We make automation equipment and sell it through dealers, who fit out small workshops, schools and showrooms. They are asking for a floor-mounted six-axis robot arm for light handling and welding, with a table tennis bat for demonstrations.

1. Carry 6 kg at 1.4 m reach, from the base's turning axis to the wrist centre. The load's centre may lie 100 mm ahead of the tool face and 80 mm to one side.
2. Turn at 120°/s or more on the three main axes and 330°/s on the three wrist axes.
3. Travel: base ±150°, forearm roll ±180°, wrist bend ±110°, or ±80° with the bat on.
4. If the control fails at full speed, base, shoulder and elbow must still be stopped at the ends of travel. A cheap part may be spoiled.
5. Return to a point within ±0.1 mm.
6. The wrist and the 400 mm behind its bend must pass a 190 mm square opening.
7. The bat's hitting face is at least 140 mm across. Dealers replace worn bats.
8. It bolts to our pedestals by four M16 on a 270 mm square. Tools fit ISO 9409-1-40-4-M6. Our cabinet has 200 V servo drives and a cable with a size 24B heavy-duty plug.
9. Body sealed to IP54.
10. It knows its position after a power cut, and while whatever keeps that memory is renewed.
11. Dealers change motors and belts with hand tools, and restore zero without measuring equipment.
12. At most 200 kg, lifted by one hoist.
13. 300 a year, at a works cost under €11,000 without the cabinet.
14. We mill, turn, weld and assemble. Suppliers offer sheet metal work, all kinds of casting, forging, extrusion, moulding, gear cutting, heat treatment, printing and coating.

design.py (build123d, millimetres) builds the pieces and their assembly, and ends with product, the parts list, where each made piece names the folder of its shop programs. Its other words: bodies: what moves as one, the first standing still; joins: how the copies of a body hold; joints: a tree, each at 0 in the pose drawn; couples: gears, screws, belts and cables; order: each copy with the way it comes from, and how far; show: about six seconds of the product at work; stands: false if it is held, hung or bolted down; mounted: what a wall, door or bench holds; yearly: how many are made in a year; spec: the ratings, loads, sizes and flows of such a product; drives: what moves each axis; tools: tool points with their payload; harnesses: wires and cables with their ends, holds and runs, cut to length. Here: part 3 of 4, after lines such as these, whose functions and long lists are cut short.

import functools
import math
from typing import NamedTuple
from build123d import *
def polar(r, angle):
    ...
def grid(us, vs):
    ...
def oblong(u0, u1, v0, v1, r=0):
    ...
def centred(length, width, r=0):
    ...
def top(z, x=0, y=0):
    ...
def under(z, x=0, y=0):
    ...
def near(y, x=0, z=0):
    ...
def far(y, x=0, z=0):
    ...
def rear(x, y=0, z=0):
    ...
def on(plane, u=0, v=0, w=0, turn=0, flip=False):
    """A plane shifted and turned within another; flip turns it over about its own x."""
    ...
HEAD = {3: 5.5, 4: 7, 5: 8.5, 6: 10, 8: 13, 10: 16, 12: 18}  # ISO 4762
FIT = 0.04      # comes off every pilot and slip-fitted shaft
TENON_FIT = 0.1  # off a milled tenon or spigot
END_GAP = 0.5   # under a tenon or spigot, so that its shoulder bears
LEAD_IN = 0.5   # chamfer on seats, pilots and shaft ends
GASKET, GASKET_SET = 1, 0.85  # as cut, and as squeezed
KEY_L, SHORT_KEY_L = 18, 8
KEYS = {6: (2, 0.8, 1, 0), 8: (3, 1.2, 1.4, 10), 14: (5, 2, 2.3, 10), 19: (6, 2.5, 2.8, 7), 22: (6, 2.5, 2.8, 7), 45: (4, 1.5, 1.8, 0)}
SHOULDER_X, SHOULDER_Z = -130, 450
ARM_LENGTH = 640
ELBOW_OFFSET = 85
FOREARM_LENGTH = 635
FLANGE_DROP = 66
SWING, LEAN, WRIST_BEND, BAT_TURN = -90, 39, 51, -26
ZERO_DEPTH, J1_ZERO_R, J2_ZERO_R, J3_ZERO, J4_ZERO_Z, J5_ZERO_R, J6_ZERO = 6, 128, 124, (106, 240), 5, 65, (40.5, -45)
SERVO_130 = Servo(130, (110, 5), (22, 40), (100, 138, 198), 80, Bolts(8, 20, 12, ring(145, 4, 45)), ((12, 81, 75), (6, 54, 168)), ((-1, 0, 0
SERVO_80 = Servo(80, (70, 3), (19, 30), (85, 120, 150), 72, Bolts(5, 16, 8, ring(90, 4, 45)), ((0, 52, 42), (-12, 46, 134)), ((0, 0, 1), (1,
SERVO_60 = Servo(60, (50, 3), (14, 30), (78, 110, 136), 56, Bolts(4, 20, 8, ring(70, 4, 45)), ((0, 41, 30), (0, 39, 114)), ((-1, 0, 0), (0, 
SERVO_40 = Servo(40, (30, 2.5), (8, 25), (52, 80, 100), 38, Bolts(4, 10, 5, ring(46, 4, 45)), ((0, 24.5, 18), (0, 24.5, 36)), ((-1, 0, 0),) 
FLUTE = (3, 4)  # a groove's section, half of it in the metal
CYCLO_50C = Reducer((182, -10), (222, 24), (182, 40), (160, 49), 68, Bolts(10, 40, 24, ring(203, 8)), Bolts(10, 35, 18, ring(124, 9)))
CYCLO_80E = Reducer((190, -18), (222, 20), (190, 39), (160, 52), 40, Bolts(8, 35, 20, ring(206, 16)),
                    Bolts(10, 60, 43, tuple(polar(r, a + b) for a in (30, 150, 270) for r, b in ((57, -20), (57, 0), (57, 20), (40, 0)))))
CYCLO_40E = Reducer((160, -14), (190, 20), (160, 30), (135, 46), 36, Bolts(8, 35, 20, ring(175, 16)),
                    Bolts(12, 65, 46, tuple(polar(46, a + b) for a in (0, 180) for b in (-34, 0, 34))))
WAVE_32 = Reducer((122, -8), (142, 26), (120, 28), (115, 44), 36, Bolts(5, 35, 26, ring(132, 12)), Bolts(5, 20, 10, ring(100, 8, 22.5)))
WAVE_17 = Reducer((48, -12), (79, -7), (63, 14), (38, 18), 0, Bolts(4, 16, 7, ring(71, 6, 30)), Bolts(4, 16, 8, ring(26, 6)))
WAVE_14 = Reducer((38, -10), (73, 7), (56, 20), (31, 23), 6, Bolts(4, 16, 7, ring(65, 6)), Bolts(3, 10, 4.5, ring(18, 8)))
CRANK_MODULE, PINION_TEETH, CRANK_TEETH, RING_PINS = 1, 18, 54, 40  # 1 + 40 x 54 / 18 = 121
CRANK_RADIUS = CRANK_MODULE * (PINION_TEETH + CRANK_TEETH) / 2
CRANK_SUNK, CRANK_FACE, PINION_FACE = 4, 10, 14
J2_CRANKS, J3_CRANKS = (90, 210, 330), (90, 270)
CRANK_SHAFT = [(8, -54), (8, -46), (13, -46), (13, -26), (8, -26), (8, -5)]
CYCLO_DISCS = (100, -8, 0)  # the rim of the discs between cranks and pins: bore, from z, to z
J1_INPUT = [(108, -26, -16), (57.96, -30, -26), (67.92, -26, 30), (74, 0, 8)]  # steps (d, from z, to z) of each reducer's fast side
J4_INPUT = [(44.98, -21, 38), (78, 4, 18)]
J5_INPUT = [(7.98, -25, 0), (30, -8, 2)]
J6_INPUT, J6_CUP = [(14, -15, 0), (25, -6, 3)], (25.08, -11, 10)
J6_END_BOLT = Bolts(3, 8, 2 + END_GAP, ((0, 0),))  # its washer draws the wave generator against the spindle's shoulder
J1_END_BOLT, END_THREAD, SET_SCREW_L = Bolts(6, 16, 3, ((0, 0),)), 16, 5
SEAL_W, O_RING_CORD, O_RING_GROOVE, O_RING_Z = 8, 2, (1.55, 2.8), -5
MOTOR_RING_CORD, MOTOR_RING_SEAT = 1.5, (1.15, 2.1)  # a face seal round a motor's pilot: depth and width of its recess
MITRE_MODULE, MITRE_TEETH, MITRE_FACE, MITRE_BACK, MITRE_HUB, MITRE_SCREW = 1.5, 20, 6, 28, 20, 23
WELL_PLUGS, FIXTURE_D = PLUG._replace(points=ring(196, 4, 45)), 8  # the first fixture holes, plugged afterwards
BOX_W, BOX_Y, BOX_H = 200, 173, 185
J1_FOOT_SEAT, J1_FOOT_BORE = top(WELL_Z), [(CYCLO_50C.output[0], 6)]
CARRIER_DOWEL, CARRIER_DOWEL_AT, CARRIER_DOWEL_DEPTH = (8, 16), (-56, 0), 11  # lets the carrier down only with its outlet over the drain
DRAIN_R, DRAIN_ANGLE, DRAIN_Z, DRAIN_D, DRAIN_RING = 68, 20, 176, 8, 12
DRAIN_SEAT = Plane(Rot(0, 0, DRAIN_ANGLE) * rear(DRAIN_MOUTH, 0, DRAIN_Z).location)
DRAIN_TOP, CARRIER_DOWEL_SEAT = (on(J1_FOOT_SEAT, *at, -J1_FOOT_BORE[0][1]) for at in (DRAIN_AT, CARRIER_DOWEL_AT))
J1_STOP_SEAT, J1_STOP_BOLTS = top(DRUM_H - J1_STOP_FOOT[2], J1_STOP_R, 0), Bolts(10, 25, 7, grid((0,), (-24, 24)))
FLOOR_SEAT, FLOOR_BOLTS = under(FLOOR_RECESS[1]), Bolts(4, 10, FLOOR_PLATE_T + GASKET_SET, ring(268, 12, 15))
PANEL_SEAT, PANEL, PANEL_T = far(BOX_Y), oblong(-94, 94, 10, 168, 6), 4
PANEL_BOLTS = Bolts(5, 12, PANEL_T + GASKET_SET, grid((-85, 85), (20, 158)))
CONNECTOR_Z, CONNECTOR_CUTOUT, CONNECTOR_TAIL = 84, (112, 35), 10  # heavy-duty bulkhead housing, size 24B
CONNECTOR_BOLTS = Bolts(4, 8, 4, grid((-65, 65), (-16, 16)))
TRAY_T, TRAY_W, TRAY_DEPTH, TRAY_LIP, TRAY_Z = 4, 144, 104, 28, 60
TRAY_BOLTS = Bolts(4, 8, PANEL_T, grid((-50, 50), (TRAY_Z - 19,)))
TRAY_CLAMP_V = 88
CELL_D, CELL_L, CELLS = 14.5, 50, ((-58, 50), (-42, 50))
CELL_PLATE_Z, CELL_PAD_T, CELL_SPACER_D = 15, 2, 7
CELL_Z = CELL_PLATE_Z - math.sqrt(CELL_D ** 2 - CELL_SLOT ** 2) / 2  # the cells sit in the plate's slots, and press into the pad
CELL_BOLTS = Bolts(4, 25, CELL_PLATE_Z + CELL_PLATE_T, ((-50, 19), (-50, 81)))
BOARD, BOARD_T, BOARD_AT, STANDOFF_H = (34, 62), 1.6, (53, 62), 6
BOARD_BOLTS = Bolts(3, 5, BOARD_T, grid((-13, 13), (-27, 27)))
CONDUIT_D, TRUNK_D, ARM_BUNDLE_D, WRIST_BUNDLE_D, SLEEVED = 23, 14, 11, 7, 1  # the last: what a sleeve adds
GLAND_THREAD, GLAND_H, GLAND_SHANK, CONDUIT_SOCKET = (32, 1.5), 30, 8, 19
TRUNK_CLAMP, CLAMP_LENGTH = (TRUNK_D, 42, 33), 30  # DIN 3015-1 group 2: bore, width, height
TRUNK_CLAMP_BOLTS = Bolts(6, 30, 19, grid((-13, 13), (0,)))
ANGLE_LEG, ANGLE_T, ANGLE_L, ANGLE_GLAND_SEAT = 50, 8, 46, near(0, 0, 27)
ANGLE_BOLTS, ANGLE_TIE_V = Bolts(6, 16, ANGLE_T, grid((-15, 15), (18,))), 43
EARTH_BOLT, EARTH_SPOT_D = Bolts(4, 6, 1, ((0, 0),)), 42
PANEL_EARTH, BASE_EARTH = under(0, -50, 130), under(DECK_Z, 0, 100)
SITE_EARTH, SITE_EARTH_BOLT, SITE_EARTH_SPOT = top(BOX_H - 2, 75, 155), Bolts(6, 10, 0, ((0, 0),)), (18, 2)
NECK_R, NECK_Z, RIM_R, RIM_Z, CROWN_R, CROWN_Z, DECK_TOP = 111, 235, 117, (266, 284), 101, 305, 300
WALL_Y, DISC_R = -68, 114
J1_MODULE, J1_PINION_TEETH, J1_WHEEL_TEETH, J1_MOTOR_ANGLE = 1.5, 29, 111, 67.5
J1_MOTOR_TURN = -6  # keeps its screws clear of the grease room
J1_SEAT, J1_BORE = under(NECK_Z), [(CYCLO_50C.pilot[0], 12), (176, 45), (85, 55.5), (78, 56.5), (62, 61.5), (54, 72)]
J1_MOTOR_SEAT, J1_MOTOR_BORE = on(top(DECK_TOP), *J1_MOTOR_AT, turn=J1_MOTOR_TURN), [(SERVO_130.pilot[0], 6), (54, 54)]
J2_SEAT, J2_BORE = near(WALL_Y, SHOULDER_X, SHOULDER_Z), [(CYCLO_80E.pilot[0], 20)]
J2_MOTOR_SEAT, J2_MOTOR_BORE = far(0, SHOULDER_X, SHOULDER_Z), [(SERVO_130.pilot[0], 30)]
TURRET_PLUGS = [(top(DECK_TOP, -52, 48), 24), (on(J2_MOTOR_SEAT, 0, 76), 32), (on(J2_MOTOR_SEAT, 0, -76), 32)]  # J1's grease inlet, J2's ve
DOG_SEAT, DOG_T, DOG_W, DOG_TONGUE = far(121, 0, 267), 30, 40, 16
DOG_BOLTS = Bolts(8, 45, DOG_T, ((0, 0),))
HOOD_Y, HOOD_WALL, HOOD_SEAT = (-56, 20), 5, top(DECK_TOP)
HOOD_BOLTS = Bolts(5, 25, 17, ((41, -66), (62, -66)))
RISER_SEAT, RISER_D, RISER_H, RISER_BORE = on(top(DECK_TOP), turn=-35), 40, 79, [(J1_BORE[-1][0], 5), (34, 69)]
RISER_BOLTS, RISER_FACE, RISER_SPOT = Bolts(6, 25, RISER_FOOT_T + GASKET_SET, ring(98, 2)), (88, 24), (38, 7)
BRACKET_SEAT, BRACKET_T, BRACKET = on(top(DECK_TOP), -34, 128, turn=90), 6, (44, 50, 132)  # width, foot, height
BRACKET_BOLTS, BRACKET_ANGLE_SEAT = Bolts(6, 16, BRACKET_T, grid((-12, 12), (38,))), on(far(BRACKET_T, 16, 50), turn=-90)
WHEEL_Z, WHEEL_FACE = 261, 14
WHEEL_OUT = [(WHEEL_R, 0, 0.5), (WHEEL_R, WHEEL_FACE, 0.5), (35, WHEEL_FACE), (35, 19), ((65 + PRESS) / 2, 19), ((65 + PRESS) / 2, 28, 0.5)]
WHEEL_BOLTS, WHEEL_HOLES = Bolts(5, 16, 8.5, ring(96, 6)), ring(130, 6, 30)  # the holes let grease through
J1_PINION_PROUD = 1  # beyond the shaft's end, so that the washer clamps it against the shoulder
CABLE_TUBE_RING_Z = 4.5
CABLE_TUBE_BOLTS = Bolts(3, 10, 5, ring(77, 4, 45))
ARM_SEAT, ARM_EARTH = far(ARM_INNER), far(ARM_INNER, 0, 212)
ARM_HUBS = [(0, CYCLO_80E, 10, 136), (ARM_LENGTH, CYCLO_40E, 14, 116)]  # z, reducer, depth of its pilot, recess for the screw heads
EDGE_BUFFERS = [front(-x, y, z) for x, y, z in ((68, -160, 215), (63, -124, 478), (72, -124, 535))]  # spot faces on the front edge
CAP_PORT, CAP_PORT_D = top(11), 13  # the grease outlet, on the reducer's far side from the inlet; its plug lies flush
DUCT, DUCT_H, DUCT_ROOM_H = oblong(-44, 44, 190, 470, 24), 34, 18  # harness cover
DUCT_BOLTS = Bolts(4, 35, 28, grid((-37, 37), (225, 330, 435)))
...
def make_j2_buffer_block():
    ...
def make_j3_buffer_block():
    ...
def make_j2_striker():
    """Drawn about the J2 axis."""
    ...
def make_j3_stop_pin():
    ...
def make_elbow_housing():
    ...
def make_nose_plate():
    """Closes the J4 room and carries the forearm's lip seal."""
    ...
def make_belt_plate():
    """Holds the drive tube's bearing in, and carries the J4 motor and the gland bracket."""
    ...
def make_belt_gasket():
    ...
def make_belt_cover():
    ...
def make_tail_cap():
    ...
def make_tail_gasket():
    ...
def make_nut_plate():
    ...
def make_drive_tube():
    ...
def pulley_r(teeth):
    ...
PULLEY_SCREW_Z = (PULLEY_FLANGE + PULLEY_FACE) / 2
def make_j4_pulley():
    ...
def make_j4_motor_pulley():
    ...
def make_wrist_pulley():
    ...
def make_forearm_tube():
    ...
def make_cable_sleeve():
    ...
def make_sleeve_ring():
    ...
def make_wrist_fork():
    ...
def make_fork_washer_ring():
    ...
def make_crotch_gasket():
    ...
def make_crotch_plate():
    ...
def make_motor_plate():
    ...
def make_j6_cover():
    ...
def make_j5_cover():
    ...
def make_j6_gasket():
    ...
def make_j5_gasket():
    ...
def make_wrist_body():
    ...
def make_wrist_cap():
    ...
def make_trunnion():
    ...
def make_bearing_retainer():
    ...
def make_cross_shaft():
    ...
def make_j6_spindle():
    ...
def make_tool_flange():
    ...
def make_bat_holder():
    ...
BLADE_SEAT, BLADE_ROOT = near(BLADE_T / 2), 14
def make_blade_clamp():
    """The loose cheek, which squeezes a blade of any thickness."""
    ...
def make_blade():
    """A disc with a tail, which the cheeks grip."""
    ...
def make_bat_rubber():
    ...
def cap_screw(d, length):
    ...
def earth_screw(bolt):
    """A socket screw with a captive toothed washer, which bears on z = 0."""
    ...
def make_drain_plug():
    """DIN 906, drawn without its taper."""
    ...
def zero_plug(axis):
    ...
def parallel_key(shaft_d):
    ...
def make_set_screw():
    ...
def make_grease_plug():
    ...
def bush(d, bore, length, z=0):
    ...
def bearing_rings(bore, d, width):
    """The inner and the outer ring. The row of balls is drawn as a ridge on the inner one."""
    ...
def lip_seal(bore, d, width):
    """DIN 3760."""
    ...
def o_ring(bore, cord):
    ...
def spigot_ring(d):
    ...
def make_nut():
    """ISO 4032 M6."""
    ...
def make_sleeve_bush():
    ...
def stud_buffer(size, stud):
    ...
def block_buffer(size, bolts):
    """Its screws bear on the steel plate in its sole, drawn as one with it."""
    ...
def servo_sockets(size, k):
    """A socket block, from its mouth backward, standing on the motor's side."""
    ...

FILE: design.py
@functools.cache
def servo(size, end_screw=0):
    """Stator housing, brake, encoder, and rotor with its key."""
    (shaft_d, shaft_l), (stator_end, brake_end, encoder_end), half = size.shaft, size.ends, size.square / 2
    screw_r = math.hypot(*size.bolts.points[0])
    corner = size.square - math.sqrt(2) * (screw_r - HEAD[size.bolts.d] / 2 - 1.5)
    journal, drum = shaft_d + 3, (size.square / 2, size.bolts.grip + 4, stator_end - 6)
    with BuildPart() as stator:
        prism(oblong(-half, half, -half, half, half / 8), Plane.XY, size.bolts.grip)
        prism(octagon(half, corner, 2), Plane.XY, stator_end)
        for side, across in grid((0, 180, 270), size.flutes):
            prism(centred(*FLUTE, 1), on(on(top(size.bolts.grip), turn=side), half, across), stator_end - size.bolts.grip, CUT)
        turned([((size.pilot[0] - FIT) / 2, -size.pilot[1], LEAD_IN), ((size.pilot[0] - FIT) / 2, 0)])
        servo_sockets(size, 0)
        tube(journal + 0.06, 0, -shaft_l, stator_end, CUT)
        tube(drum[0] + 1, 0, drum[1] - 0.1, drum[2] + 0.1, CUT)
        cleared(Plane.XY, size.bolts)
    with BuildPart() as brake:
        prism(octagon(half + size.band, corner + 2 * size.band, 2), top(stator_end), brake_end - stator_end)
        chamfer(brake.faces().sort_by(Axis.Z)[-1].edges(), 1)
        tube(journal + 0.06, 0, stator_end, brake_end, CUT)
    with BuildPart() as encoder:
        turned([(size.encoder_d / 2, brake_end), (size.encoder_d / 2, encoder_end, half / 12)])
        servo_sockets(size, 1)
        tube(journal + 1, 0, brake_end, brake_end + 9, CUT)
    with BuildPart() as rotor:
        turned([((shaft_d - 0.02) / 2, -shaft_l, LEAD_IN), ((shaft_d - 0.02) / 2, 0)])
        tube(journal, 0, -size.pilot[1] - 1, brake_end + 8)
        tube(drum[0], 0, *drum[1:])
        width, proud, _, start = KEYS[shaft_d]
        prism(oblong(0, shaft_d / 2 + proud, 0.01 - width / 2, width / 2 - 0.01), top(-start), -min(KEY_L, shaft_l - start - 1))
        if end_screw:
            drilled(under(-shaft_l), [(0, 0)], end_screw, END_THREAD)
    return stator.part, brake.part, encoder.part, rotor.part


def reducer_case(size, seal=0, discs=None):
    """The fixed ring: pin housing or circular spline, with the outer race of the output bearing."""
    (pilot_d, back), (flange_d, flange_t), (body_d, body_z) = size.pilot, size.flange, size.body
    low, high, r = min(flange_t, 0), max(flange_t, 0), size.output[0] / 2 + 0.03
    spigot = (pilot_d - FIT) / 2
    with BuildPart() as case:
        turned([(spigot, back, LEAD_IN), (spigot, low), (flange_d / 2, low, 0.3), (flange_d / 2, high, 0.3), ((body_d - FIT) / 2, high), ((body_d - FIT) / 2, body_z, LEAD_IN)],
               [(r, back), (r, 2), (r + 3, 2), (r + 3, 12), (r, 12), (r, body_z)])
        cleared(Plane.XY if flange_t > 0 else under(0), size.case_bolts)
        if discs:
            tube(2 * r + 1, *discs)
        if seal:
            tube(size.output[0] + seal, 0, body_z - SEAL_W, body_z, CUT)
            tube(pilot_d + 1, *ring_groove(pilot_d, O_RING_Z), CUT)
    return case.part


def reducer_output(size, bore, cranks=(), extra=None, open_bores=(), dowels=()):
    """The carrier with its discs, or the flexspline, with the inner race."""
    (d, face), back = size.output, size.pilot[1]
    r = (d - FIT) / 2
    with BuildPart() as output:
        turned([(r, back), (r, 2.05), (r + 3, 2.05), (r + 3, 11.95), (r, 11.95), (r, face, LEAD_IN)])
        for hole_d, z0, z1 in bore:
            tube(hole_d, 0, z0, z1, CUT)
        for bolts in filter(None, (size.output_bolts, extra)):
            drilled(top(face), bolts.points, bolts.d, bolts.thread_depth)
        if open_bores:
            drilled(top(face), open_bores, DRAIN_D, face - back)
        if dowels:
            drilled(top(face), dowels, CARRIER_DOWEL[0] + TENON_FIT, CARRIER_DOWEL[1] / 2)
        if cranks:
            tube(d + 1, *ring_groove(d, face + O_RING_Z), CUT)
            tube(d + 1, CYCLO_DISCS[0] - 0.6, CYCLO_DISCS[1] - 0.3, CYCLO_DISCS[2] + 0.3, CUT)
        for at in (polar(CRANK_RADIUS, a) for a in cranks):
            drilled(top(face), [at], CRANK_MODULE * (CRANK_TEETH + 3), CRANK_SUNK + CRANK_FACE + 1)
            turned([(r + 0.03, z + way * 0.05) for (r, z), way in zip(CRANK_SHAFT, (-1, -1, -1, 1, 1, 1))], plane=top(face - CRANK_SUNK, *at), mode=CUT)
    return output.part


def make_crank():
    """A cycloidal reducer's crankshaft with its spur gear."""
    with BuildPart() as crank:
        tube(CRANK_MODULE * (CRANK_TEETH + 2), 0, -CRANK_FACE, 0)
        gear_teeth(CRANK_MODULE, CRANK_TEETH, -CRANK_FACE, 0)
        turned(CRANK_SHAFT)
    return crank.part


def reducer_input(steps, bore=0, bolts=None, key=None):
    """A wave generator, or the J1 reducer's input sleeve."""
    low, high = min(s[1] for s in steps), max(s[2] for s in steps)
    with BuildPart() as piece:
        for d, z0, z1 in steps:
            tube(d, 0, z0, z1)
        if bore:
            tube(bore, 0, low, high, CUT)
        if bore in KEYS:
            keyway(bore, low, high)
        if bolts:
            drilled(under(low), bolts.points, bolts.d, steps[0][2] - low)
        if key:
            short_key(*key)
    return piece.part


def around(steps):
    """The room that such an input turns in."""
    return [(d + 0.08, z0 - 0.05, z1 + 0.05) for d, z0, z1 in steps]


def make_mitre_gear():
    """Its apex at the origin; a tooth stands on +x."""
    r = MITRE_MODULE * MITRE_TEETH / 2
    cone, virtual, step = r * math.sqrt(2), MITRE_TEETH * math.sqrt(2), MITRE_MODULE / math.sqrt(2)
    toe = 1 - MITRE_FACE / cone
    flank = [polar(radius, 180 / virtual - tooth_half_angle(MITRE_MODULE, virtual, radius) + 0.1) for radius in (cone + h * MITRE_MODULE for h in (-1.25, -0.6, 0, 0.6, 1.2))]
    heel = [Vector(a / math.sqrt(2), b, 2 * r - a / math.sqrt(2)) for a, b in [*flank, *((a, -b) for a, b in flank[::-1])]]
    gap = Solid.make_loft([Wire.make_polygon([p * size for p in heel]) for size in (toe - 0.1, 1.1)], True)
    with BuildPart() as gear:
        spun([(p, z, 0) for p, z in ((4, toe * (r + 1.5 * step)), (toe * (r - 1.5 * step), toe * (r + 1.5 * step)), (toe * (r + step), toe * (r - step)), (r + step, r - step),
                                     (r - 2.5 * step, r + 2.5 * step), (MITRE_HUB / 2, r + 2.5 * step), (MITRE_HUB / 2, MITRE_BACK), (4, MITRE_BACK))])
        add([gap.rotate(Axis.Z, (k + 0.5) * 360 / MITRE_TEETH) for k in range(MITRE_TEETH)], mode=CUT)
        drilled(rear(MITRE_HUB / 2, 0, MITRE_SCREW), [(0, 0)], 4, MITRE_HUB / 2)
        keyway(WRIST_PULLEY[1], 0, MITRE_BACK)
    return gear.part


def belt(teeth, motor_teeth, centres):
    """Drawn without its teeth, on the pulleys' tips."""
    with BuildPart() as loop:
        for grow, mode in ((BELT_T, Mode.ADD), (0, CUT)):
            a, b = pulley_r(teeth) + grow, pulley_r(motor_teeth) + grow
            (ax, ay), (bx, by) = (polar(r, math.degrees(math.acos((a - b) / centres))) for r in (a, b))
            prism(Face(Wire([Edge.make_three_point_arc((ax, ay), (-a, 0), (ax, -ay)), Edge.make_line((ax, -ay), (centres + bx, -by)),
                             Edge.make_three_point_arc((centres + bx, -by), (centres + b, 0), (centres + bx, by)), Edge.make_line((centres + bx, by), (ax, ay))])), Plane.XY, BELT_W, mode)
    return loop.part


def harness_clamp(size, bolts):
    """The harness runs along y. Its two halves are drawn as one."""
    bore, width, height = size
    with BuildPart() as clamp:
        prism(oblong(-width / 2, width / 2, -CLAMP_LENGTH / 2, CLAMP_LENGTH / 2, 2), Plane.XY, height)
        drilled(near(-CLAMP_LENGTH / 2, 0, height / 2), [(0, 0)], bore, CLAMP_LENGTH)
        cleared(Plane.XY, bolts, height - bolts.grip)
    return clamp.part


def cable_gland(thread_d, bundle_d, conduit_d=0):
    """Closed on its bundle."""
    with BuildPart() as gland:
        turned([(thread_d / 2, -GLAND_SHANK, 0.8), (thread_d / 2, 0), (thread_d / 2 + 1, 0), (thread_d / 2 + 1, GLAND_H, 1.5)])
        for z, height in ((0, 6), (12, 12)):
            prism(hexagon(thread_d + 4), top(z), height)
        tube(thread_d - 6, 0, -GLAND_SHANK, 0, CUT)
        tube(bundle_d, 0, 0, GLAND_H, CUT)
        if conduit_d:
            tube(conduit_d, 0, GLAND_H - CONDUIT_SOCKET, GLAND_H, CUT)
    return gland.part


def make_connector():
    """Bulkhead housing with its insert and locking levers."""
    w, h = CONNECTOR_CUTOUT
    with BuildPart() as housing:
        prism(oblong(-70, 70, -22, 22, 4), Plane.XY, CONNECTOR_BOLTS.grip)
        prism(oblong(-59, 59, -21, 21, 4), Plane.XY, 28)
        prism(oblong(-55, 55, -17, 17, 2), top(28), -14, CUT)
        prism(oblong(-w / 2 + 3, w / 2 - 3, -h / 2 + 1, h / 2 - 1, 2), Plane.XY, -CONNECTOR_TAIL)
        for way in (1, -1):
            prism(oblong(*sorted((way * 30, way * 58)), -26, 26, 3), top(18), 6)
        prism(oblong(-55, 55, -17, 17, 2), top(28), -14, CUT)
        cleared(Plane.XY, CONNECTOR_BOLTS)
    return housing.part


def hex_standoff(across, height, d, stud_l):
    with BuildPart() as post:
        prism(hexagon(across), Plane.XY, height)
        tube(d, 0, -stud_l, 0)
        drilled(top(height), [(0, 0)], d, stud_l)
    return post.part


# ================================================================ assembly
SHOULDER = Pos(SHOULDER_X, 0, SHOULDER_Z) * Rot(0, -LEAN, 0)
ELBOW = SHOULDER * Pos(0, 0, ARM_LENGTH)
FORK = ELBOW * Pos(-FOREARM_LENGTH, 0, ELBOW_OFFSET)
WRIST = FORK * Rot(0, 90 - WRIST_BEND, 0)
FLOOR = Location()


def seat(link, plane, *shift, **turn):
    return link * on(plane, *shift, **turn).location


def screws(place, bolts):
    return [place * Pos(u, v, bolts.grip) * cap_screw(bolts.d, bolts.length) for u, v in bolts.points]


def radial(place, shaft_d, z):
    """Where a set screw stands when its tip is on a shaft's key."""
    return place * rear(shaft_d / 2 + KEYS[shaft_d][1] + SET_SCREW_L, 0, z).location


def mesh_turn(teeth, direction, mate_teeth):
    """How a gear is turned to mesh with a mate that lies opposite that direction and has a tooth on +x."""
    return direction + 180 + 180 / teeth + direction * mate_teeth / teeth


J1_AT, J1_MOTOR = seat(FLOOR, J1_SEAT), seat(FLOOR, J1_MOTOR_SEAT)
J1_ROTOR = J1_MOTOR * Rot(0, 0, mesh_turn(J1_PINION_TEETH, J1_MOTOR_ANGLE, J1_WHEEL_TEETH) - J1_MOTOR_TURN)
J1_SHAFT_END = J1_ROTOR * Pos(0, 0, -SERVO_130.shaft[1] - J1_PINION_PROUD)
J1_FOOT, WHEEL_AT = J1_AT * Pos(0, 0, CYCLO_50C.output[1]), Pos(0, 0, WHEEL_Z)
PANEL_AT = seat(FLOOR, PANEL_SEAT, 0, 0, GASKET_SET)
TRAY_AT = Pos(0, BOX_Y + GASKET_SET, TRAY_Z) * Rot(0, 0, 180)
BOARD_PLACE = TRAY_AT * Pos(*BOARD_AT, STANDOFF_H)
CELL_PLACES = [TRAY_AT * far(v - CELL_L / 2, u, CELL_Z).location for u, v in CELLS]
CONNECTOR_AT = PANEL_AT * Pos(0, CONNECTOR_Z, PANEL_T)
BRACKET_AT = seat(FLOOR, BRACKET_SEAT)
BASE_CLAMP, TURRET_ANGLE_AT = TRAY_AT * Pos(0, TRAY_CLAMP_V), seat(BRACKET_AT, BRACKET_ANGLE_SEAT)
RISER_AT, RISER_GLAND_AT = seat(FLOOR, RISER_SEAT), seat(FLOOR, top(DECK_TOP + GASKET_SET + RISER_H), turn=30)
J2_AT, J2_MOTOR, J2_OUTPUT = seat(FLOOR, J2_SEAT), seat(FLOOR, J2_MOTOR_SEAT), seat(SHOULDER, near(WALL_Y))
J3_AT, J3_MOTOR = seat(ELBOW, J3_SEAT), seat(ELBOW, J3_MOTOR_SEAT)
J2_ROTOR, J3_ROTOR = J2_OUTPUT * under(WALL_Y).location, J3_AT * under(ELBOW_SIDE - ELBOW_PARTING).location
J2_SHAFT_END, J3_SHAFT_END = J2_ROTOR * Pos(0, 0, -SERVO_130.shaft[1]), J3_ROTOR * Pos(0, 0, -SERVO_80.shaft[1])
J2_CRANK_PLACES, J3_CRANK_PLACES = ([place * Pos(*polar(CRANK_RADIUS, a), size.output[1] - CRANK_SUNK) * Rot(0, 0, mesh_turn(CRANK_TEETH, a, PINION_TEETH)) for a in cranks]
                                    for place, size, cranks in ((J2_OUTPUT, CYCLO_80E, J2_CRANKS), (J3_AT, CYCLO_40E, J3_CRANKS)))
DUCT_AT, J2_BLOCK_AT, J3_BLOCK_AT = seat(SHOULDER, ARM_SEAT, 0, 0, GASKET_SET), seat(FLOOR, J2_BLOCK_SEAT), seat(SHOULDER, J3_BLOCK_SEAT)
STRIKER_AT, PLUG_TRAY_AT = seat(SHOULDER, STRIKER_SEAT), seat(DUCT_AT, PLUG_TRAY_SEAT, 0, 0, TRAY_POST[1])
J2_BUFFER_PLACES, J3_BUFFER_PLACES = ([seat(place, end) for end in stop.buffer_seats] for place, stop in ((J2_BLOCK_AT, J2_STOP), (J3_BLOCK_AT, J3_STOP)))
J4_AT, NOSE_AT, BELT_AT = seat(ELBOW, J4_SEAT), seat(ELBOW, NOSE_SEAT), seat(ELBOW, BELT_SEAT)
TUBE_AT, DRIVE_TUBE_AT = J4_AT * Pos(0, 0, WAVE_32.output[1]), seat(J4_AT, under(-DRIVE_TUBE_Z), turn=-90)
SLEEVE_AT = TUBE_AT * Pos(0, 0, TUBE_IN[0][1] + SLEEVE_RING_IN[1][1] - SLEEVE_L)
J4_MOTOR = seat(BELT_AT, under(0, J4_CENTRES))
PULLEY_W = PULLEY_FLANGE + PULLEY_FACE
J4_PULLEY_AT = DRIVE_TUBE_AT * Pos(0, 0, DRIVE_TUBE_OUT[-1][1] - PULLEY_W)
J4_MOTOR_PULLEY_AT = J4_MOTOR * Pos(0, 0, -J4_PULLEY_Z - PULLEY_W - PULLEY_FLANGE)
BELT_FACE, ELBOW_ANGLE_AT = BELT_AT * Pos(0, 0, BELT_PLATE_T), seat(BELT_AT, ELBOW_ANGLE_SEAT)
BELT_COVER_AT = BELT_FACE * Pos(0, 0, GASKET_SET)
GLAND_PLACES = [*(DUCT_AT * Pos(u, v, DUCT_H) for u, v in GLANDS), *(seat(place, ANGLE_GLAND_SEAT) for place in (TURRET_ANGLE_AT, ELBOW_ANGLE_AT))]
TAIL_FACE, TAIL_CAP_AT = (seat(BELT_COVER_AT, TAIL_CAP_SEAT, 0, 0, w) for w in (0, GASKET_SET))
TAIL_GLAND_AT = seat(TAIL_CAP_AT, TAIL_GLAND_SEAT)
J5_FACE, J6_FACE = seat(FORK, J5_SIDE), seat(FORK, J6_SIDE)
J5_AT, J5_OUTPUT = seat(FORK, near(FORK_HALF)), seat(WRIST, near(FORK_HALF))
J5_PLATE, J6_PLATE = J5_FACE * Pos(J5_CENTRES, 0), J6_FACE * Pos(J6_CENTRES, 0)
J5_MOTOR, J6_MOTOR = (seat(plate, under(0), turn=180) for plate in (J5_PLATE, J6_PLATE))
TRUNNION_AT, CROSS_AT = seat(WRIST, TRUNNION_SEAT), seat(WRIST, near(0), turn=180 / MITRE_TEETH)
WRIST_PULLEYS = [J5_AT * under(-WRIST_PULLEY_Z).location, J5_MOTOR * Pos(0, 0, -WRIST_PULLEY_Z - PULLEY_W - 0.5),
                 CROSS_AT * Pos(0, 0, FORK_HALF + WRIST_PULLEY_Z), J6_MOTOR * Pos(0, 0, -WRIST_PULLEY_Z - PULLEY_W - 0.5)]
SHAFT_BEARINGS = [CROSS_AT * Pos(0, 0, CROSS_SHAFT[3][1] - 6), CROSS_AT * Pos(0, 0, CROSS_SHAFT[5][1]), WRIST * Pos(0, 0, SPINDLE[5][1] - 6), WRIST * Pos(0, 0, SPINDLE[7][1])]
J6_AT, FLANGE_AT = seat(WRIST, J6_SEAT), seat(WRIST, under(-FLANGE_DROP), turn=180 - BAT_TURN)
J6_OUTPUT = FLANGE_AT * Pos(0, 0, FLANGE_IN[1][1] - WAVE_14.output[1])
BLADE_AT = seat(FLANGE_AT, BLADE_SEAT)
TURN_OVER, MOTOR_RING = under(0).location, Pos(0, 0, -MOTOR_RING_SEAT[0] / 2)
EARTH_PLACES = [seat(PANEL_AT, PANEL_EARTH), seat(FLOOR, BASE_EARTH), seat(SHOULDER, ARM_EARTH)]

if __name__ == "__main__":
    j1_servo = j2_servo = servo(SERVO_130, J2_PINION.screw.d)
    j3_servo, j4_servo, wrist_servo = servo(SERVO_80, J3_PINION.screw.d), servo(SERVO_60), servo(SERVO_40)
    crank, set_screw, plug, mitre, buffer = make_crank(), make_set_screw(), make_grease_plug(), make_mitre_gear(), stud_buffer(BUFFER, BUFFER_STUD)
    gland, gland_bracket = cable_gland(GLAND_THREAD[0], ARM_BUNDLE_D, CONDUIT_D), make_gland_bracket()
    standoff, tray_post = hex_standoff(5.5, STANDOFF_H, BOARD_BOLTS.d, BOARD_BOLTS.length), hex_standoff(*TRAY_POST, TRAY_POST_STUDS.d, TRAY_POST_STUDS.length)
    cap, motor_plate, wrist_pulley, rubber = make_boss_cap(), make_motor_plate(), make_wrist_pulley(), make_bat_rubber()
    j3_pin, j2_buffer, j3_buffer = make_j3_stop_pin(), block_buffer(J2_BUFFER, J2_STOP.buffer_bolts), stud_buffer(J3_BUFFER, J3_STOP.buffer_bolts)
    wrist_key, wrist_ring, earth = parallel_key(WRIST_PULLEY[1]), o_ring(WRIST_RINGS[0][1], MOTOR_RING_CORD), earth_screw(EARTH_BOLT)
    nut, large_motor_ring = make_nut(), o_ring(SERVO_130.pilot[0], MOTOR_RING_CORD)
    assembly = Compound(children=[
        FLOOR * make_base(),  # Base-1
        seat(FLOOR, FLOOR_SEAT) * make_floor_gasket(),  # Floor gasket-1
        seat(FLOOR, FLOOR_SEAT, 0, 0, GASKET_SET) * make_floor_plate(),  # Floor plate-1
        *screws(seat(FLOOR, FLOOR_SEAT), FLOOR_BOLTS),  # Floor plate screw
        seat(FLOOR, CARRIER_DOWEL_SEAT, 0, 0, -CARRIER_DOWEL_DEPTH) * bush(CARRIER_DOWEL[0], 0, CARRIER_DOWEL[1]),  # Carrier dowel-1
        seat(FLOOR, PANEL_SEAT) * make_panel_gasket(),  # Panel gasket-1
        PANEL_AT * make_panel(),  # Panel-1
        *screws(seat(FLOOR, PANEL_SEAT), PANEL_BOLTS),  # Panel screw
        CONNECTOR_AT * make_connector(),  # Connector-1
        *screws(CONNECTOR_AT, CONNECTOR_BOLTS),  # Connector screw
        TRAY_AT * make_battery_tray(),  # Battery tray-1
        *screws(PANEL_AT, TRAY_BOLTS),  # Tray screw
        *[TRAY_AT * Pos(u, v) * bush(CELL_SPACER_D, 4.3, CELL_PLATE_Z) for u, v in CELL_BOLTS.points],  # Cell spacer
        TRAY_AT * make_cell_pad(),  # Cell pad-1
        *[place * bush(CELL_D, 0, CELL_L) for place in CELL_PLACES],  # Cell
        TRAY_AT * Pos(0, 0, CELL_PLATE_Z) * make_cell_plate(),  # Cell plate-1
        *screws(TRAY_AT, CELL_BOLTS),  # Cell screw

        *[BOARD_PLACE * Pos(u, v, -STANDOFF_H) * standoff for u, v in BOARD_BOLTS.points],  # Standoff
        BOARD_PLACE * make_battery_board(),  # Battery board-1
        *screws(BOARD_PLACE, BOARD_BOLTS),  # Board screw
        BASE_CLAMP * harness_clamp(TRUNK_CLAMP, TRUNK_CLAMP_BOLTS),  # Trunk clamp-1
        *[BASE_CLAMP * under(-TRAY_T, u, v).location * nut for u, v in TRUNK_CLAMP_BOLTS.points],  # Clamp nut
        *[place * Pos(0, 0, EARTH_BOLT.grip) * earth for place in EARTH_PLACES],  # Earth screw
        seat(FLOOR, SITE_EARTH) * earth_screw(SITE_EARTH_BOLT),  # Site earth screw-1
        seat(FLOOR, DRAIN_SEAT) * make_drain_plug(),  # Drain plug-1
        seat(FLOOR, DRAIN_TOP) * MOTOR_RING * o_ring(DRAIN_RING, MOTOR_RING_CORD),  # Drain O-ring-1
        *[seat(FLOOR, J1_FOOT_SEAT, u, v) * plug for u, v in WELL_PLUGS.points],  # Base plug
        *screws(BASE_CLAMP, TRUNK_CLAMP_BOLTS),  # Base clamp screw
        seat(FLOOR, J1_STOP_SEAT) * make_j1_stop(),  # J1 stop-1
        *screws(seat(FLOOR, J1_STOP_SEAT), J1_STOP_BOLTS),  # J1 stop screw

        J1_AT * reducer_case(CYCLO_50C, 15),  # J1 reducer case-1
        J1_AT * reducer_output(CYCLO_50C, [(CYCLO_50C.bore, -11, 50), *around(J1_INPUT[2:])], extra=CABLE_TUBE_BOLTS, open_bores=[polar(DRAIN_R, -DRAIN_ANGLE)], dowels=[CARRIER_DOWEL_AT]),  # J1 reducer carrier-1
        J1_AT * reducer_input(J1_INPUT, 53, WHEEL_BOLTS),  # J1 reducer input-1
        J1_AT * Pos(0, 0, CYCLO_50C.body[1]) * TURN_OVER * lip_seal(160, 175, SEAL_W),  # J1 output seal-1
        J1_AT * Pos(0, 0, O_RING_Z) * spigot_ring(CYCLO_50C.pilot[0]),  # J1 O-ring-1
        J1_FOOT * Pos(0, 0, -CABLE_TUBE_RING_Z) * spigot_ring(CYCLO_50C.bore),  # Tube O-ring-1
        *[place * MOTOR_RING * large_motor_ring for place in (J1_MOTOR, J2_MOTOR)],  # Motor O-ring
        *screws(J1_AT, CYCLO_50C.case_bolts),  # J1 case screw
        *screws(J1_FOOT, CYCLO_50C.output_bolts),  # J1 carrier screw
        J1_FOOT * TURN_OVER * make_cable_tube(),  # Cable tube-1
        *screws(J1_FOOT, CABLE_TUBE_BOLTS),  # Cable tube screw
        WHEEL_AT * make_centre_gear(),  # Centre gear-1
        *screws(WHEEL_AT, WHEEL_BOLTS),  # Centre gear screw
        WHEEL_AT * Pos(0, 0, WHEEL_OUT[3][1]) * bearing_rings(65, 85, 10)[0],  # Centre bearing inner-1
        WHEEL_AT * Pos(0, 0, WHEEL_OUT[3][1]) * bearing_rings(65, 85, 10)[1],  # Centre bearing outer-1
        J1_AT * Pos(0, 0, -J1_BORE[4][1]) * lip_seal(50, 62, 5),  # Tube seal-1
        FLOOR * make_turret(),  # Turret-1
        J1_MOTOR * j1_servo[0],  # J1 motor-1
        J1_MOTOR * j1_servo[1],  # J1 brake-1
        J1_MOTOR * j1_servo[2],  # J1 encoder-1
        J1_ROTOR * j1_servo[3],  # J1 rotor-1
        J1_SHAFT_END * make_j1_pinion(),  # J1 pinion-1
        J1_SHAFT_END * TURN_OVER * bush(30, 6.4, J1_END_BOLT.grip),  # End washer-1
        *screws(J1_SHAFT_END * TURN_OVER, J1_END_BOLT),  # J1 pinion screw
        *screws(J1_MOTOR, SERVO_130.bolts),  # J1 motor screw
        *[seat(FLOOR, plane) * plug for plane, _ in TURRET_PLUGS],  # Turret plug
        seat(FLOOR, DOG_SEAT) * make_dog(),  # Dog-1
        *screws(seat(FLOOR, DOG_SEAT), DOG_BOLTS),  # Dog screw
        FLOOR * make_hood(),  # Hood-1
        *screws(seat(FLOOR, HOOD_SEAT), HOOD_BOLTS),  # Hood screw
        BRACKET_AT * make_clamp_bracket(),  # Clamp bracket-1
        *screws(BRACKET_AT, BRACKET_BOLTS),  # Bracket screw
        *[place * gland_bracket for place in (TURRET_ANGLE_AT, ELBOW_ANGLE_AT)],  # Gland bracket
        *screws(TURRET_ANGLE_AT, ANGLE_BOLTS),  # Turret bracket screw
        RISER_AT * make_riser_gasket(),  # Riser gasket-1
        RISER_AT * Pos(0, 0, GASKET_SET) * make_riser(),  # Riser-1
        *screws(RISER_AT, RISER_BOLTS),  # Riser screw
        RISER_GLAND_AT * cable_gland(GLAND_THREAD[0], TRUNK_D + SLEEVED),  # Riser gland-1

        J2_AT * reducer_case(CYCLO_80E, 20, CYCLO_DISCS),  # J2 reducer case-1
        J2_OUTPUT * reducer_output(CYCLO_80E, [(CYCLO_80E.bore, -20, 55)], J2_CRANKS),  # J2 reducer carrier-1
        *[place * crank for place in J2_CRANK_PLACES],  # J2 crank gear
        J2_AT * Pos(0, 0, CYCLO_80E.body[1]) * TURN_OVER * lip_seal(160, 180, SEAL_W),  # J2 output seal-1
        J2_AT * Pos(0, 0, O_RING_Z) * spigot_ring(CYCLO_80E.pilot[0]),  # J2 O-ring-1
        J2_OUTPUT * Pos(0, 0, CYCLO_80E.output[1] + O_RING_Z) * spigot_ring(CYCLO_80E.output[0]),  # J2 carrier O-ring-1
        *screws(J2_AT, CYCLO_80E.case_bolts),  # J2 case screw
        J2_MOTOR * j2_servo[0],  # J2 motor-1
        J2_MOTOR * j2_servo[1],  # J2 brake-1
        J2_MOTOR * j2_servo[2],  # J2 encoder-1
        J2_ROTOR * j2_servo[3],  # J2 rotor-1
        J2_SHAFT_END * make_j2_pinion(),  # J2 pinion-1
        *screws(J2_SHAFT_END * TURN_OVER, J2_PINION.screw),  # J2 pinion screw
        *screws(J2_MOTOR, SERVO_130.bolts),  # J2 motor screw
        J2_BLOCK_AT * make_j2_buffer_block(),  # J2 buffer block-1
        *[place * j2_buffer for place in J2_BUFFER_PLACES],  # J2 buffer
        *[screw for place in J2_BUFFER_PLACES for screw in screws(place, J2_STOP.buffer_bolts)],  # J2 buffer screw
        *screws(J2_BLOCK_AT, J2_STOP.block_bolts),  # J2 block screw
        STRIKER_AT * make_j2_striker(),  # J2 striker-1
        *screws(STRIKER_AT, STRIKER_BOLTS),  # J2 stop screw
        SHOULDER * make_lower_arm(),  # Lower arm-1
        *screws(J2_OUTPUT * Pos(0, 0, CYCLO_80E.output[1]), CYCLO_80E.output_bolts),  # J2 output screw
        *[seat(SHOULDER, hub_floor(hub)) * cap for hub in ARM_HUBS],  # Boss cap
        *[seat(seat(SHOULDER, hub_floor(hub)), CAP_PORT) * plug for hub in ARM_HUBS],  # Cap plug
        seat(SHOULDER, hub_floor(ARM_HUBS[0])) * make_j2_washer_ring(),  # J2 washer ring-1
        seat(SHOULDER, hub_floor(ARM_HUBS[1])) * make_j3_washer_ring(),  # J3 washer ring-1
        J3_BLOCK_AT * make_j3_buffer_block(),  # J3 buffer block-1
        *[place * j3_buffer for place in J3_BUFFER_PLACES],  # J3 buffer
        *screws(J3_BLOCK_AT, J3_STOP.block_bolts),  # J3 block screw
        *[seat(SHOULDER, plane) * buffer for plane in EDGE_BUFFERS],  # Buffer
        seat(SHOULDER, ARM_SEAT) * make_harness_gasket(),  # Harness gasket-1
        DUCT_AT * make_harness_cover(),  # Harness cover-1
        *screws(DUCT_AT, DUCT_BOLTS),  # Harness cover screw
        *[place * gland for place in GLAND_PLACES],  # Gland
        *[seat(DUCT_AT, PLUG_TRAY_SEAT, u, v) * tray_post for u, v in TRAY_POST_STUDS.points],  # Tray standoff
        PLUG_TRAY_AT * make_plug_tray(),  # Plug tray-1
        *screws(PLUG_TRAY_AT, PLUG_TRAY_BOLTS),  # Plug tray screw

        J3_AT * reducer_case(CYCLO_40E, 15, CYCLO_DISCS),  # J3 reducer case-1
        J3_AT * reducer_output(CYCLO_40E, [(CYCLO_40E.bore, -20, 55)], J3_CRANKS),  # J3 reducer carrier-1
        *[place * crank for place in J3_CRANK_PLACES],  # J3 crank gear
        J3_AT * Pos(0, 0, CYCLO_40E.body[1]) * TURN_OVER * lip_seal(135, 150, SEAL_W),  # J3 output seal-1
        J3_AT * Pos(0, 0, O_RING_Z) * spigot_ring(CYCLO_40E.pilot[0]),  # J3 O-ring-1
        J3_AT * Pos(0, 0, CYCLO_40E.output[1] + O_RING_Z) * spigot_ring(CYCLO_40E.output[0]),  # J3 carrier O-ring-1
        J3_MOTOR * MOTOR_RING * o_ring(SERVO_80.pilot[0], MOTOR_RING_CORD),  # J3 motor O-ring-1
        *screws(J3_AT, CYCLO_40E.case_bolts),  # J3 case screw
        *screws(J3_AT * Pos(0, 0, CYCLO_40E.output[1]), CYCLO_40E.output_bolts),  # J3 output screw
        ELBOW * make_elbow_housing(),  # Elbow housing-1
        J3_MOTOR * j3_servo[0],  # J3 motor-1
        J3_MOTOR * j3_servo[1],  # J3 brake-1
        J3_MOTOR * j3_servo[2],  # J3 encoder-1
        J3_ROTOR * j3_servo[3],  # J3 rotor-1
        J3_SHAFT_END * make_j3_pinion(),  # J3 pinion-1
        *screws(J3_SHAFT_END * TURN_OVER, J3_PINION.screw),  # J3 pinion screw
        *screws(J3_MOTOR, SERVO_80.bolts),  # J3 motor screw
        *[seat(ELBOW, spot) * j3_pin for spot in J3_PIN_SEATS],  # J3 stop pin
        *screws(J3_AT, J3_PINS),  # J3 stop screw
        seat(ELBOW, ELBOW_PLUG[0]) * plug,  # Elbow plug-1
        seat(ELBOW, J4_ZERO_SEATS[0]) * zero_plug("J4"),  # Zero plug-1

        J4_AT * reducer_case(WAVE_32),  # J4 circular spline-1
        J4_AT * reducer_output(WAVE_32, [*around(J4_INPUT), (40, 0, 44), (TUBE_SPIGOT_D, 41, 44)]),  # J4 flexspline-1
        J4_AT * Rot(0, 0, 90) * reducer_input(J4_INPUT, WAVE_32.bore, key=(J4_PULLEYS[0][1], -DRIVE_TUBE_Z - DRIVE_TUBE_SLOT / 2)),  # J4 wave generator-1
        *screws(J4_AT, WAVE_32.case_bolts),  # J4 case screw
        DRIVE_TUBE_AT * make_drive_tube(),  # Drive tube-1
        DRIVE_TUBE_AT * Pos(0, 0, DRIVE_TUBE_KEY_Z) * parallel_key(J4_PULLEYS[0][1]),  # J4 key-1
        *[BELT_AT * Pos(u, v, -BELT_DOWEL_DEPTH) * bush(BELT_DOWEL_D, 0, BELT_PLATE_T + 2 * BELT_DOWEL_DEPTH) for u, v in BELT_DOWELS],  # Belt dowel
        BELT_AT * Pos(0, 0, -7) * bearing_rings(45, 58, 7)[0],  # Drive bearing inner-1
        BELT_AT * Pos(0, 0, -7) * bearing_rings(45, 58, 7)[1],  # Drive bearing outer-1
        BELT_AT * make_belt_plate(),  # Belt plate-1
        *screws(BELT_AT, BELT_PLATE_BOLTS),  # Belt plate screw
        J4_MOTOR * j4_servo[0],  # J4 motor-1
        J4_MOTOR * j4_servo[1],  # J4 brake-1
        J4_MOTOR * j4_servo[2],  # J4 encoder-1
        J4_MOTOR * j4_servo[3],  # J4 rotor-1
        BELT_FACE * Pos(J4_CENTRES, 0) * make_nut_plate(),  # Nut plate-1
        *screws(J4_MOTOR, SERVO_60.bolts),  # J4 motor screw
        J4_PULLEY_AT * make_j4_pulley(),  # J4 pulley-1
        J4_MOTOR_PULLEY_AT * make_j4_motor_pulley(),  # J4 motor pulley-1
        radial(J4_PULLEY_AT, J4_PULLEYS[0][1], PULLEY_SCREW_Z) * set_screw,  # Set screw-1
        radial(J4_MOTOR_PULLEY_AT, J4_PULLEYS[1][1], PULLEY_SCREW_Z) * set_screw,  # Set screw-2
        BELT_AT * Pos(0, 0, J4_PULLEY_Z + 2.25) * belt(J4_PULLEYS[0][0], J4_PULLEYS[1][0], J4_CENTRES),  # J4 belt-1
        BELT_FACE * make_belt_gasket(),  # Belt gasket-1
        BELT_COVER_AT * make_belt_cover(),  # Belt cover-1
        BELT_COVER_AT * under(BELT_COVER_H).location * lip_seal(SLEEVE_D, *BELT_COVER_BORE[0]),  # Sleeve seal-1
        *screws(BELT_FACE, BELT_COVER_BOLTS),  # Belt cover screw
        TAIL_FACE * make_tail_gasket(),  # Tail gasket-1
        TAIL_CAP_AT * make_tail_cap(),  # Tail cap-1
        *screws(TAIL_FACE, TAIL_CAP_BOLTS),  # Tail cap screw
        TAIL_GLAND_AT * cable_gland(TAIL_GLAND[0], WRIST_BUNDLE_D + SLEEVED),  # Tail gland-1
        *screws(ELBOW_ANGLE_AT, ANGLE_BOLTS),  # Elbow bracket screw
        NOSE_AT * make_nose_plate(),  # Nose plate-1
        NOSE_AT * under(NOSE_T).location * lip_seal(TUBE_D, *NOSE_BORE[0]),  # Forearm seal-1
        *screws(NOSE_AT, NOSE_BOLTS),  # Nose screw

        TUBE_AT * make_forearm_tube(),  # Forearm tube-1
        *screws(TUBE_AT, WAVE_32.output_bolts),  # J4 output screw
        TUBE_AT * Pos(0, 0, TUBE_IN[0][1]) * make_sleeve_ring(),  # Sleeve ring-1
        SLEEVE_AT * make_cable_sleeve(),  # Cable sleeve-1
        SLEEVE_AT * make_sleeve_bush(),  # Sleeve bush-1
        TUBE_AT * Pos(0, 0, TUBE_IN[-1][1] - GROMMET_L) * bush(2 * TUBE_IN[-1][0] + 0.4, WRIST_BUNDLE_D, GROMMET_L),  # Grommet-1
        TUBE_AT * Pos(*FORK_DOWEL, TUBE_L - DOWEL_L / 2 - 1) * bush(DOWEL_D, 0, DOWEL_L),  # Dowel-1
        FORK * make_wrist_fork(),  # Wrist fork-1
        seat(FORK, FORK_RING_SEAT) * make_fork_washer_ring(),  # Fork washer ring-1
        *screws(TUBE_AT * Pos(0, 0, TUBE_L), FORK_BOLTS),  # Fork screw
        J5_FACE * Pos(J5_ZERO_R, 0) * zero_plug("J5"),  # J5 zero plug-1
        seat(FORK, CROTCH_SEAT) * make_crotch_gasket(),  # Crotch gasket-1
        seat(FORK, CROTCH_SEAT, 0, 0, GASKET_SET) * make_crotch_plate(),  # Crotch plate-1
        *screws(seat(FORK, CROTCH_SEAT), CROTCH_BOLTS),  # Crotch screw
        *[place * motor_plate for place in (J5_PLATE, J6_PLATE)],  # Motor plate
        *screws(J5_PLATE, MOTOR_PLATE_BOLTS),  # J5 plate screw
        *screws(J6_PLATE, MOTOR_PLATE_BOLTS),  # J6 plate screw
        J5_MOTOR * wrist_servo[0],  # J5 motor-1
        J5_MOTOR * wrist_servo[1],  # J5 brake-1
        J5_MOTOR * wrist_servo[2],  # J5 encoder-1
        J5_MOTOR * wrist_servo[3],  # J5 rotor-1
        *screws(J5_MOTOR, SERVO_40.bolts),  # J5 motor screw
        J6_MOTOR * wrist_servo[0],  # J6 motor-1
        J6_MOTOR * wrist_servo[1],  # J6 brake-1
        J6_MOTOR * wrist_servo[2],  # J6 encoder-1
        J6_MOTOR * wrist_servo[3],  # J6 rotor-1
        *screws(J6_MOTOR, SERVO_40.bolts),  # J6 motor screw
        *[place * wrist_pulley for place in WRIST_PULLEYS],  # Wrist pulley
        *[radial(place, WRIST_PULLEY[1], PULLEY_SCREW_Z) * set_screw for place in WRIST_PULLEYS],  # Set screw
        J5_FACE * Pos(0, 0, WRIST_PULLEY_Z + 1.75) * belt(WRIST_PULLEY[0], WRIST_PULLEY[0], J5_CENTRES),  # J5 belt-1
        J6_FACE * Pos(0, 0, WRIST_PULLEY_Z + 1.75) * belt(WRIST_PULLEY[0], WRIST_PULLEY[0], J6_CENTRES),  # J6 belt-1
        J5_FACE * make_j5_gasket(),  # J5 gasket-1
        J6_FACE * make_j6_gasket(),  # J6 gasket-1
        J5_FACE * Pos(0, 0, GASKET_SET) * make_j5_cover(),  # J5 cover-1
        J6_FACE * Pos(0, 0, GASKET_SET) * make_j6_cover(),  # J6 cover-1
        *screws(J5_FACE, J5_COVER_BOLTS),  # J5 cover screw
        *screws(J6_FACE, J6_COVER_BOLTS),  # J6 cover screw

        J5_AT * reducer_case(WAVE_17),  # J5 circular spline-1
        J5_OUTPUT * reducer_output(WAVE_17, around(J5_INPUT)),  # J5 flexspline-1
        J5_AT * reducer_input(J5_INPUT, key=(WRIST_PULLEY[1], -WRIST_PULLEY_Z - PULLEY_SCREW_Z)),  # J5 wave generator-1
        *screws(J5_FACE, WAVE_17.case_bolts),  # J5 case screw
        *screws(J5_OUTPUT * Pos(0, 0, WAVE_17.output[1]), WAVE_17.output_bolts),  # J5 output screw
        WRIST * make_wrist_body(),  # Wrist body-1
        seat(WRIST, WRIST_CAP_SEAT) * make_wrist_cap(),  # Wrist cap-1
        *screws(seat(WRIST, WRIST_CAP_SEAT), WRIST_CAP_BOLTS),  # Wrist cap screw
        seat(WRIST, WRIST_PLUG[0]) * plug,  # Wrist plug-1
        TRUNNION_AT * make_trunnion(),  # Trunnion-1
        TRUNNION_AT * Pos(0, 0, TRUNNION_OUT[-1][1]) * make_bearing_retainer(),  # Bearing retainer-1
        TRUNNION_AT * under(TRUNNION_OUT[-1][1] + RETAINER_IN[3][1]).location * lip_seal(*CROSS_SEAL),  # Cross shaft seal-1
        TRUNNION_AT * Pos(0, 0, TRUNNION_RING_Z) * spigot_ring(TRUNNION_BORE[0][0]),  # Trunnion O-ring-1
        *[seat(WRIST, face) * MOTOR_RING * wrist_ring for face, _ in WRIST_RINGS[:2]],  # Wrist O-ring
        J6_AT * MOTOR_RING * o_ring(WRIST_RINGS[2][1], MOTOR_RING_CORD),  # J6 O-ring-1
        *screws(TRUNNION_AT, TRUNNION_BOLTS),  # Trunnion screw
        J6_FACE * Pos(0, 0, -7) * bearing_rings(50, 65, 7)[0],  # J5 bearing inner-1
        J6_FACE * Pos(0, 0, -7) * bearing_rings(50, 65, 7)[1],  # J5 bearing outer-1
        CROSS_AT * make_cross_shaft(),  # Cross shaft-1
        WRIST * make_j6_spindle(),  # J6 spindle-1
        *[place * Pos(0, 0, z) * wrist_key for place, (_, z) in zip((CROSS_AT, CROSS_AT, WRIST), [*CROSS_SHAFT_KEYS, SPINDLE_KEYS[0]])],  # Wrist key
        WRIST * Pos(0, 0, SPINDLE_KEYS[1][1]) * parallel_key(WAVE_14.bore),  # J6 key-1
        seat(WRIST, SPINDLE_END, 0, 0, END_GAP) * bush(11, 3.2, J6_END_BOLT.grip - END_GAP),  # J6 end washer-1
        *screws(seat(WRIST, SPINDLE_END), J6_END_BOLT),  # J6 end screw
        *[place * bearing_rings(10, 22, 6)[0] for place in SHAFT_BEARINGS],  # Shaft bearing inner
        *[place * bearing_rings(10, 22, 6)[1] for place in SHAFT_BEARINGS],  # Shaft bearing outer
        *[place * mitre for place in (CROSS_AT, WRIST)],  # Mitre gear
        *[radial(place, WRIST_PULLEY[1], MITRE_SCREW) * set_screw for place in (CROSS_AT, WRIST)],  # Set screw
        J6_AT * reducer_case(WAVE_14),  # J6 circular spline-1

        J6_OUTPUT * reducer_output(WAVE_14, [J6_CUP]),  # J6 flexspline-1
        J6_AT * reducer_input(J6_INPUT, WAVE_14.bore),  # J6 wave generator-1
        *screws(J6_AT, WAVE_14.case_bolts),  # J6 case screw
        FLANGE_AT * make_tool_flange(),  # Tool flange-1
        *screws(FLANGE_AT * Pos(0, 0, FLANGE_IN[1][1]), WAVE_14.output_bolts),  # J6 output screw
        FLANGE_AT * Pos(*FLANGE_DOWEL, -DOWEL_L / 2) * bush(DOWEL_D, 0, DOWEL_L),  # Dowel-2
        FLANGE_AT * make_bat_holder(),  # Bat holder-1
        *screws(FLANGE_AT, FLANGE_BOLTS),  # Holder screw
        BLADE_AT * make_blade(),  # Blade-1
        *[BLADE_AT * Pos(0, 0, z) * rubber for z in (BLADE_T, -RUBBER_T)],  # Bat rubber
        BLADE_AT * Pos(0, 0, BLADE_T) * make_blade_clamp(),  # Blade clamp-1
        *screws(BLADE_AT, BLADE_BOLTS),  # Blade screw
    ])


# ================================================================ product
def point(place, *at):
    return [round(v, 3) for v in (place * Pos(*at)).position] if at else point(place, 0, 0, 0)


def way(place, *direction):
    return [round(v, 6) for v in (place * Pos(*(direction or (0, 0, 1)))).position - place.position]


WHITE, BLACK, GREY = "#f2f2f2 paint", "#2e2e30 paint", "#707070 paint"
IRON, A356, ALU, STEEL, GEAR_STEEL, SHEET = "cast iron", "aluminium A356", "aluminium 6061-T6", "steel C45", "case-hardening steel 16MnCr5", "mild steel S235"
MADE = {
    "Base": (IRON, BLACK), "Panel": (SHEET, BLACK), "Panel gasket": ("rubber NBR", "black rubber"), "Battery tray": (SHEET, "zinc steel"), "Cell plate": ("acetal (POM)", "white plastic"),
    "Battery board": ("FR4", "green plastic"), "Cable tube": (STEEL, "blackened steel"), "Centre gear": (GEAR_STEEL, "steel"), "J1 pinion": (GEAR_STEEL, "steel"),
    "J2 pinion": (GEAR_STEEL, "steel"), "J3 pinion": (GEAR_STEEL, "steel"), "Turret": ("ductile iron", WHITE), "Dog": ("structural steel S355", "blackened steel"), "Hood": (A356, WHITE),
    "Clamp bracket": (SHEET, "zinc steel"), "J3 stop pin": (STEEL, WHITE), "Lower arm": (A356, BLACK), "Boss cap": (ALU, BLACK), "J3 buffer block": (STEEL, "zinc steel"),
    "Harness cover": (ALU, BLACK), "Elbow housing": (A356, WHITE), "Drive tube": (STEEL, "blackened steel"), "Belt plate": (ALU, WHITE), "Nut plate": (SHEET, "zinc steel"),
    "J4 pulley": (ALU, "aluminium"), "J4 motor pulley": (ALU, "aluminium"), "Wrist pulley": (ALU, "aluminium"), "Belt cover": (ALU, WHITE), "Nose plate": (ALU, WHITE),
    "Forearm tube": (ALU, WHITE), "Sleeve ring": (ALU, "aluminium"), "Cable sleeve": ("stainless steel 304", "stainless steel"), "Wrist fork": (A356, WHITE),
    "Crotch plate": ("aluminium 5052-H32", GREY), "Motor plate": (SHEET, "zinc steel"), "J5 gasket": ("rubber NBR", "black rubber"), "J6 gasket": ("rubber NBR", "black rubber"),
    "J5 cover": (ALU, WHITE), "J6 cover": (ALU, GREY), "Wrist body": (ALU, WHITE), "Wrist cap": (ALU, WHITE), "Trunnion": (STEEL, "blackened steel"),
    "Bearing retainer": (STEEL, "blackened steel"), "Cross shaft": (STEEL, "steel"), "J6 spindle": (STEEL, "steel"), "Tool flange": (STEEL, "blackened steel"),
    "Bat holder": (ALU, "#181818 paint"), "Blade": ("plywood", "#181818 paint"), "Bat rubber": ("rubber NR", "black rubber"), "Cell pad": ("rubber NBR", "black rubber"),
    "Blade clamp": (ALU, "#181818 paint"), "J1 stop": (STEEL, "blackened steel"), "J2 striker": (STEEL, BLACK), "J2 buffer block": (STEEL, "zinc steel"),
    "J2 washer ring": (STEEL, "blackened steel"), "J3 washer ring": (STEEL, "blackened steel"), "Riser": (ALU, "aluminium"), "Harness gasket": ("rubber NBR", "black rubber"),
    "Tail cap": (ALU, WHITE), "Gland bracket": (ALU, "aluminium"), "Plug tray": ("acetal (POM)", "white plastic"), "Fork washer ring": (STEEL, "blackened steel"),
    "Floor plate": (SHEET, "zinc steel"), **{f"{name} gasket": ("rubber NBR", "black rubber") for name in ("Floor", "Riser", "Belt", "Tail", "Crotch")},
}
# Screws are class 12.9. Set screws, and the screws of pinions, gears, reducers and stops, go in with thread locker.
# The J2 and J3 output screws are tightened to 42 and 55 kN, which the washer rings spread to 130 MPa on the casting. The dry joint faces then hold
# 3990 and 2280 N m, over five times the reducers' ratings. Sealant under the rings and heads keeps the grease in.
# Covers that come off for service have gaskets; nose plate, belt plate, J4 motor and fork go on with flange sealant.
SCREWS = {
    "Panel screw": PANEL_BOLTS, "Connector screw": CONNECTOR_BOLTS, "Tray screw": TRAY_BOLTS, "Cell screw": CELL_BOLTS, "Board screw": BOARD_BOLTS,
    "Base clamp screw": TRUNK_CLAMP_BOLTS, "J1 stop screw": J1_STOP_BOLTS, "J1 case screw": CYCLO_50C.case_bolts, "J1 carrier screw": CYCLO_50C.output_bolts,
    "Cable tube screw": CABLE_TUBE_BOLTS, "Centre gear screw": WHEEL_BOLTS, "J1 pinion screw": J1_END_BOLT, "J1 motor screw": SERVO_130.bolts, "Dog screw": DOG_BOLTS,
    "Hood screw": HOOD_BOLTS, "Bracket screw": BRACKET_BOLTS, "Turret bracket screw": ANGLE_BOLTS, "J2 case screw": CYCLO_80E.case_bolts,
    "J2 pinion screw": J2_PINION.screw, "J2 motor screw": SERVO_130.bolts, "J2 stop screw": STRIKER_BOLTS, "J2 output screw": CYCLO_80E.output_bolts, "J2 block screw": J2_STOP.block_bolts,
    "Harness cover screw": DUCT_BOLTS, "J3 case screw": CYCLO_40E.case_bolts, "J3 output screw": CYCLO_40E.output_bolts, "J3 pinion screw": J3_PINION.screw,
    "J3 motor screw": SERVO_80.bolts, "J3 stop screw": J3_PINS, "J4 case screw": WAVE_32.case_bolts, "Belt plate screw": BELT_PLATE_BOLTS, "J4 motor screw": SERVO_60.bolts,
    "Belt cover screw": BELT_COVER_BOLTS, "Elbow bracket screw": ANGLE_BOLTS, "Nose screw": NOSE_BOLTS, "J4 output screw": WAVE_32.output_bolts, "Fork screw": FORK_BOLTS,
    "Crotch screw": CROTCH_BOLTS, "J5 plate screw": MOTOR_PLATE_BOLTS, "J6 plate screw": MOTOR_PLATE_BOLTS, "J5 motor screw": SERVO_40.bolts, "J6 motor screw": SERVO_40.bolts,
    "J5 cover screw": J5_COVER_BOLTS, "J6 cover screw": J6_COVER_BOLTS, "J5 case screw": WAVE_17.case_bolts, "J5 output screw": WAVE_17.output_bolts,
    "Wrist cap screw": WRIST_CAP_BOLTS, "Trunnion screw": TRUNNION_BOLTS, "J6 case screw": WAVE_14.case_bolts, "J6 output screw": WAVE_14.output_bolts,
    "Holder screw": FLANGE_BOLTS, "Blade screw": BLADE_BOLTS, "J3 block screw": J3_STOP.block_bolts, "J6 end screw": J6_END_BOLT,
    "Riser screw": RISER_BOLTS, "Tail cap screw": TAIL_CAP_BOLTS, "Floor plate screw": FLOOR_BOLTS, "J2 buffer screw": J2_STOP.buffer_bolts, "Plug tray screw": PLUG_TRAY_BOLTS,
}
SCREW_FINISH = {**{f"{name} screw": WHITE for name in ("J2 case", "J3 case", "J2 block", "J3 stop", "Dog")},  # painted over after assembly
                **{f"{name} screw": "zinc steel" for name in ("J2 output", "J3 output", "J5 cover", "J6 cover", "Wrist cap", "Nose", "Hood", "Belt cover", "Tail cap")}}
COUNTS = {**{name: len(bolts.points) for name, bolts in SCREWS.items()}, "Earth screw": 3, "Cell": 2, "Cell spacer": 2, "Standoff": 4, "J2 crank gear": 3, "J3 crank gear": 2,
          "Base plug": 4, "Clamp nut": 2, "Turret plug": 3, "Cap plug": 2, "Boss cap": 2, "Buffer": 3, "J2 buffer": 2, "J3 buffer": 2, "J2 buffer screw": 4, "J3 stop pin": 2,
          "Tray standoff": 2, "Belt dowel": 2, "Wrist O-ring": 2, "Bat rubber": 2}


def copies(names):
    """'Base, Cell, Dowel-2' gives Base-1, Cell-1, Cell-2, Dowel-2."""
    names = [name.strip() for name in names.split(",")]
    return [copy for name in names for copy in ([name] if name[0] == "@" or name.rpartition("-")[2].isdigit() else [f"{name}-{k + 1}" for k in range(COUNTS.get(name, 1))])]
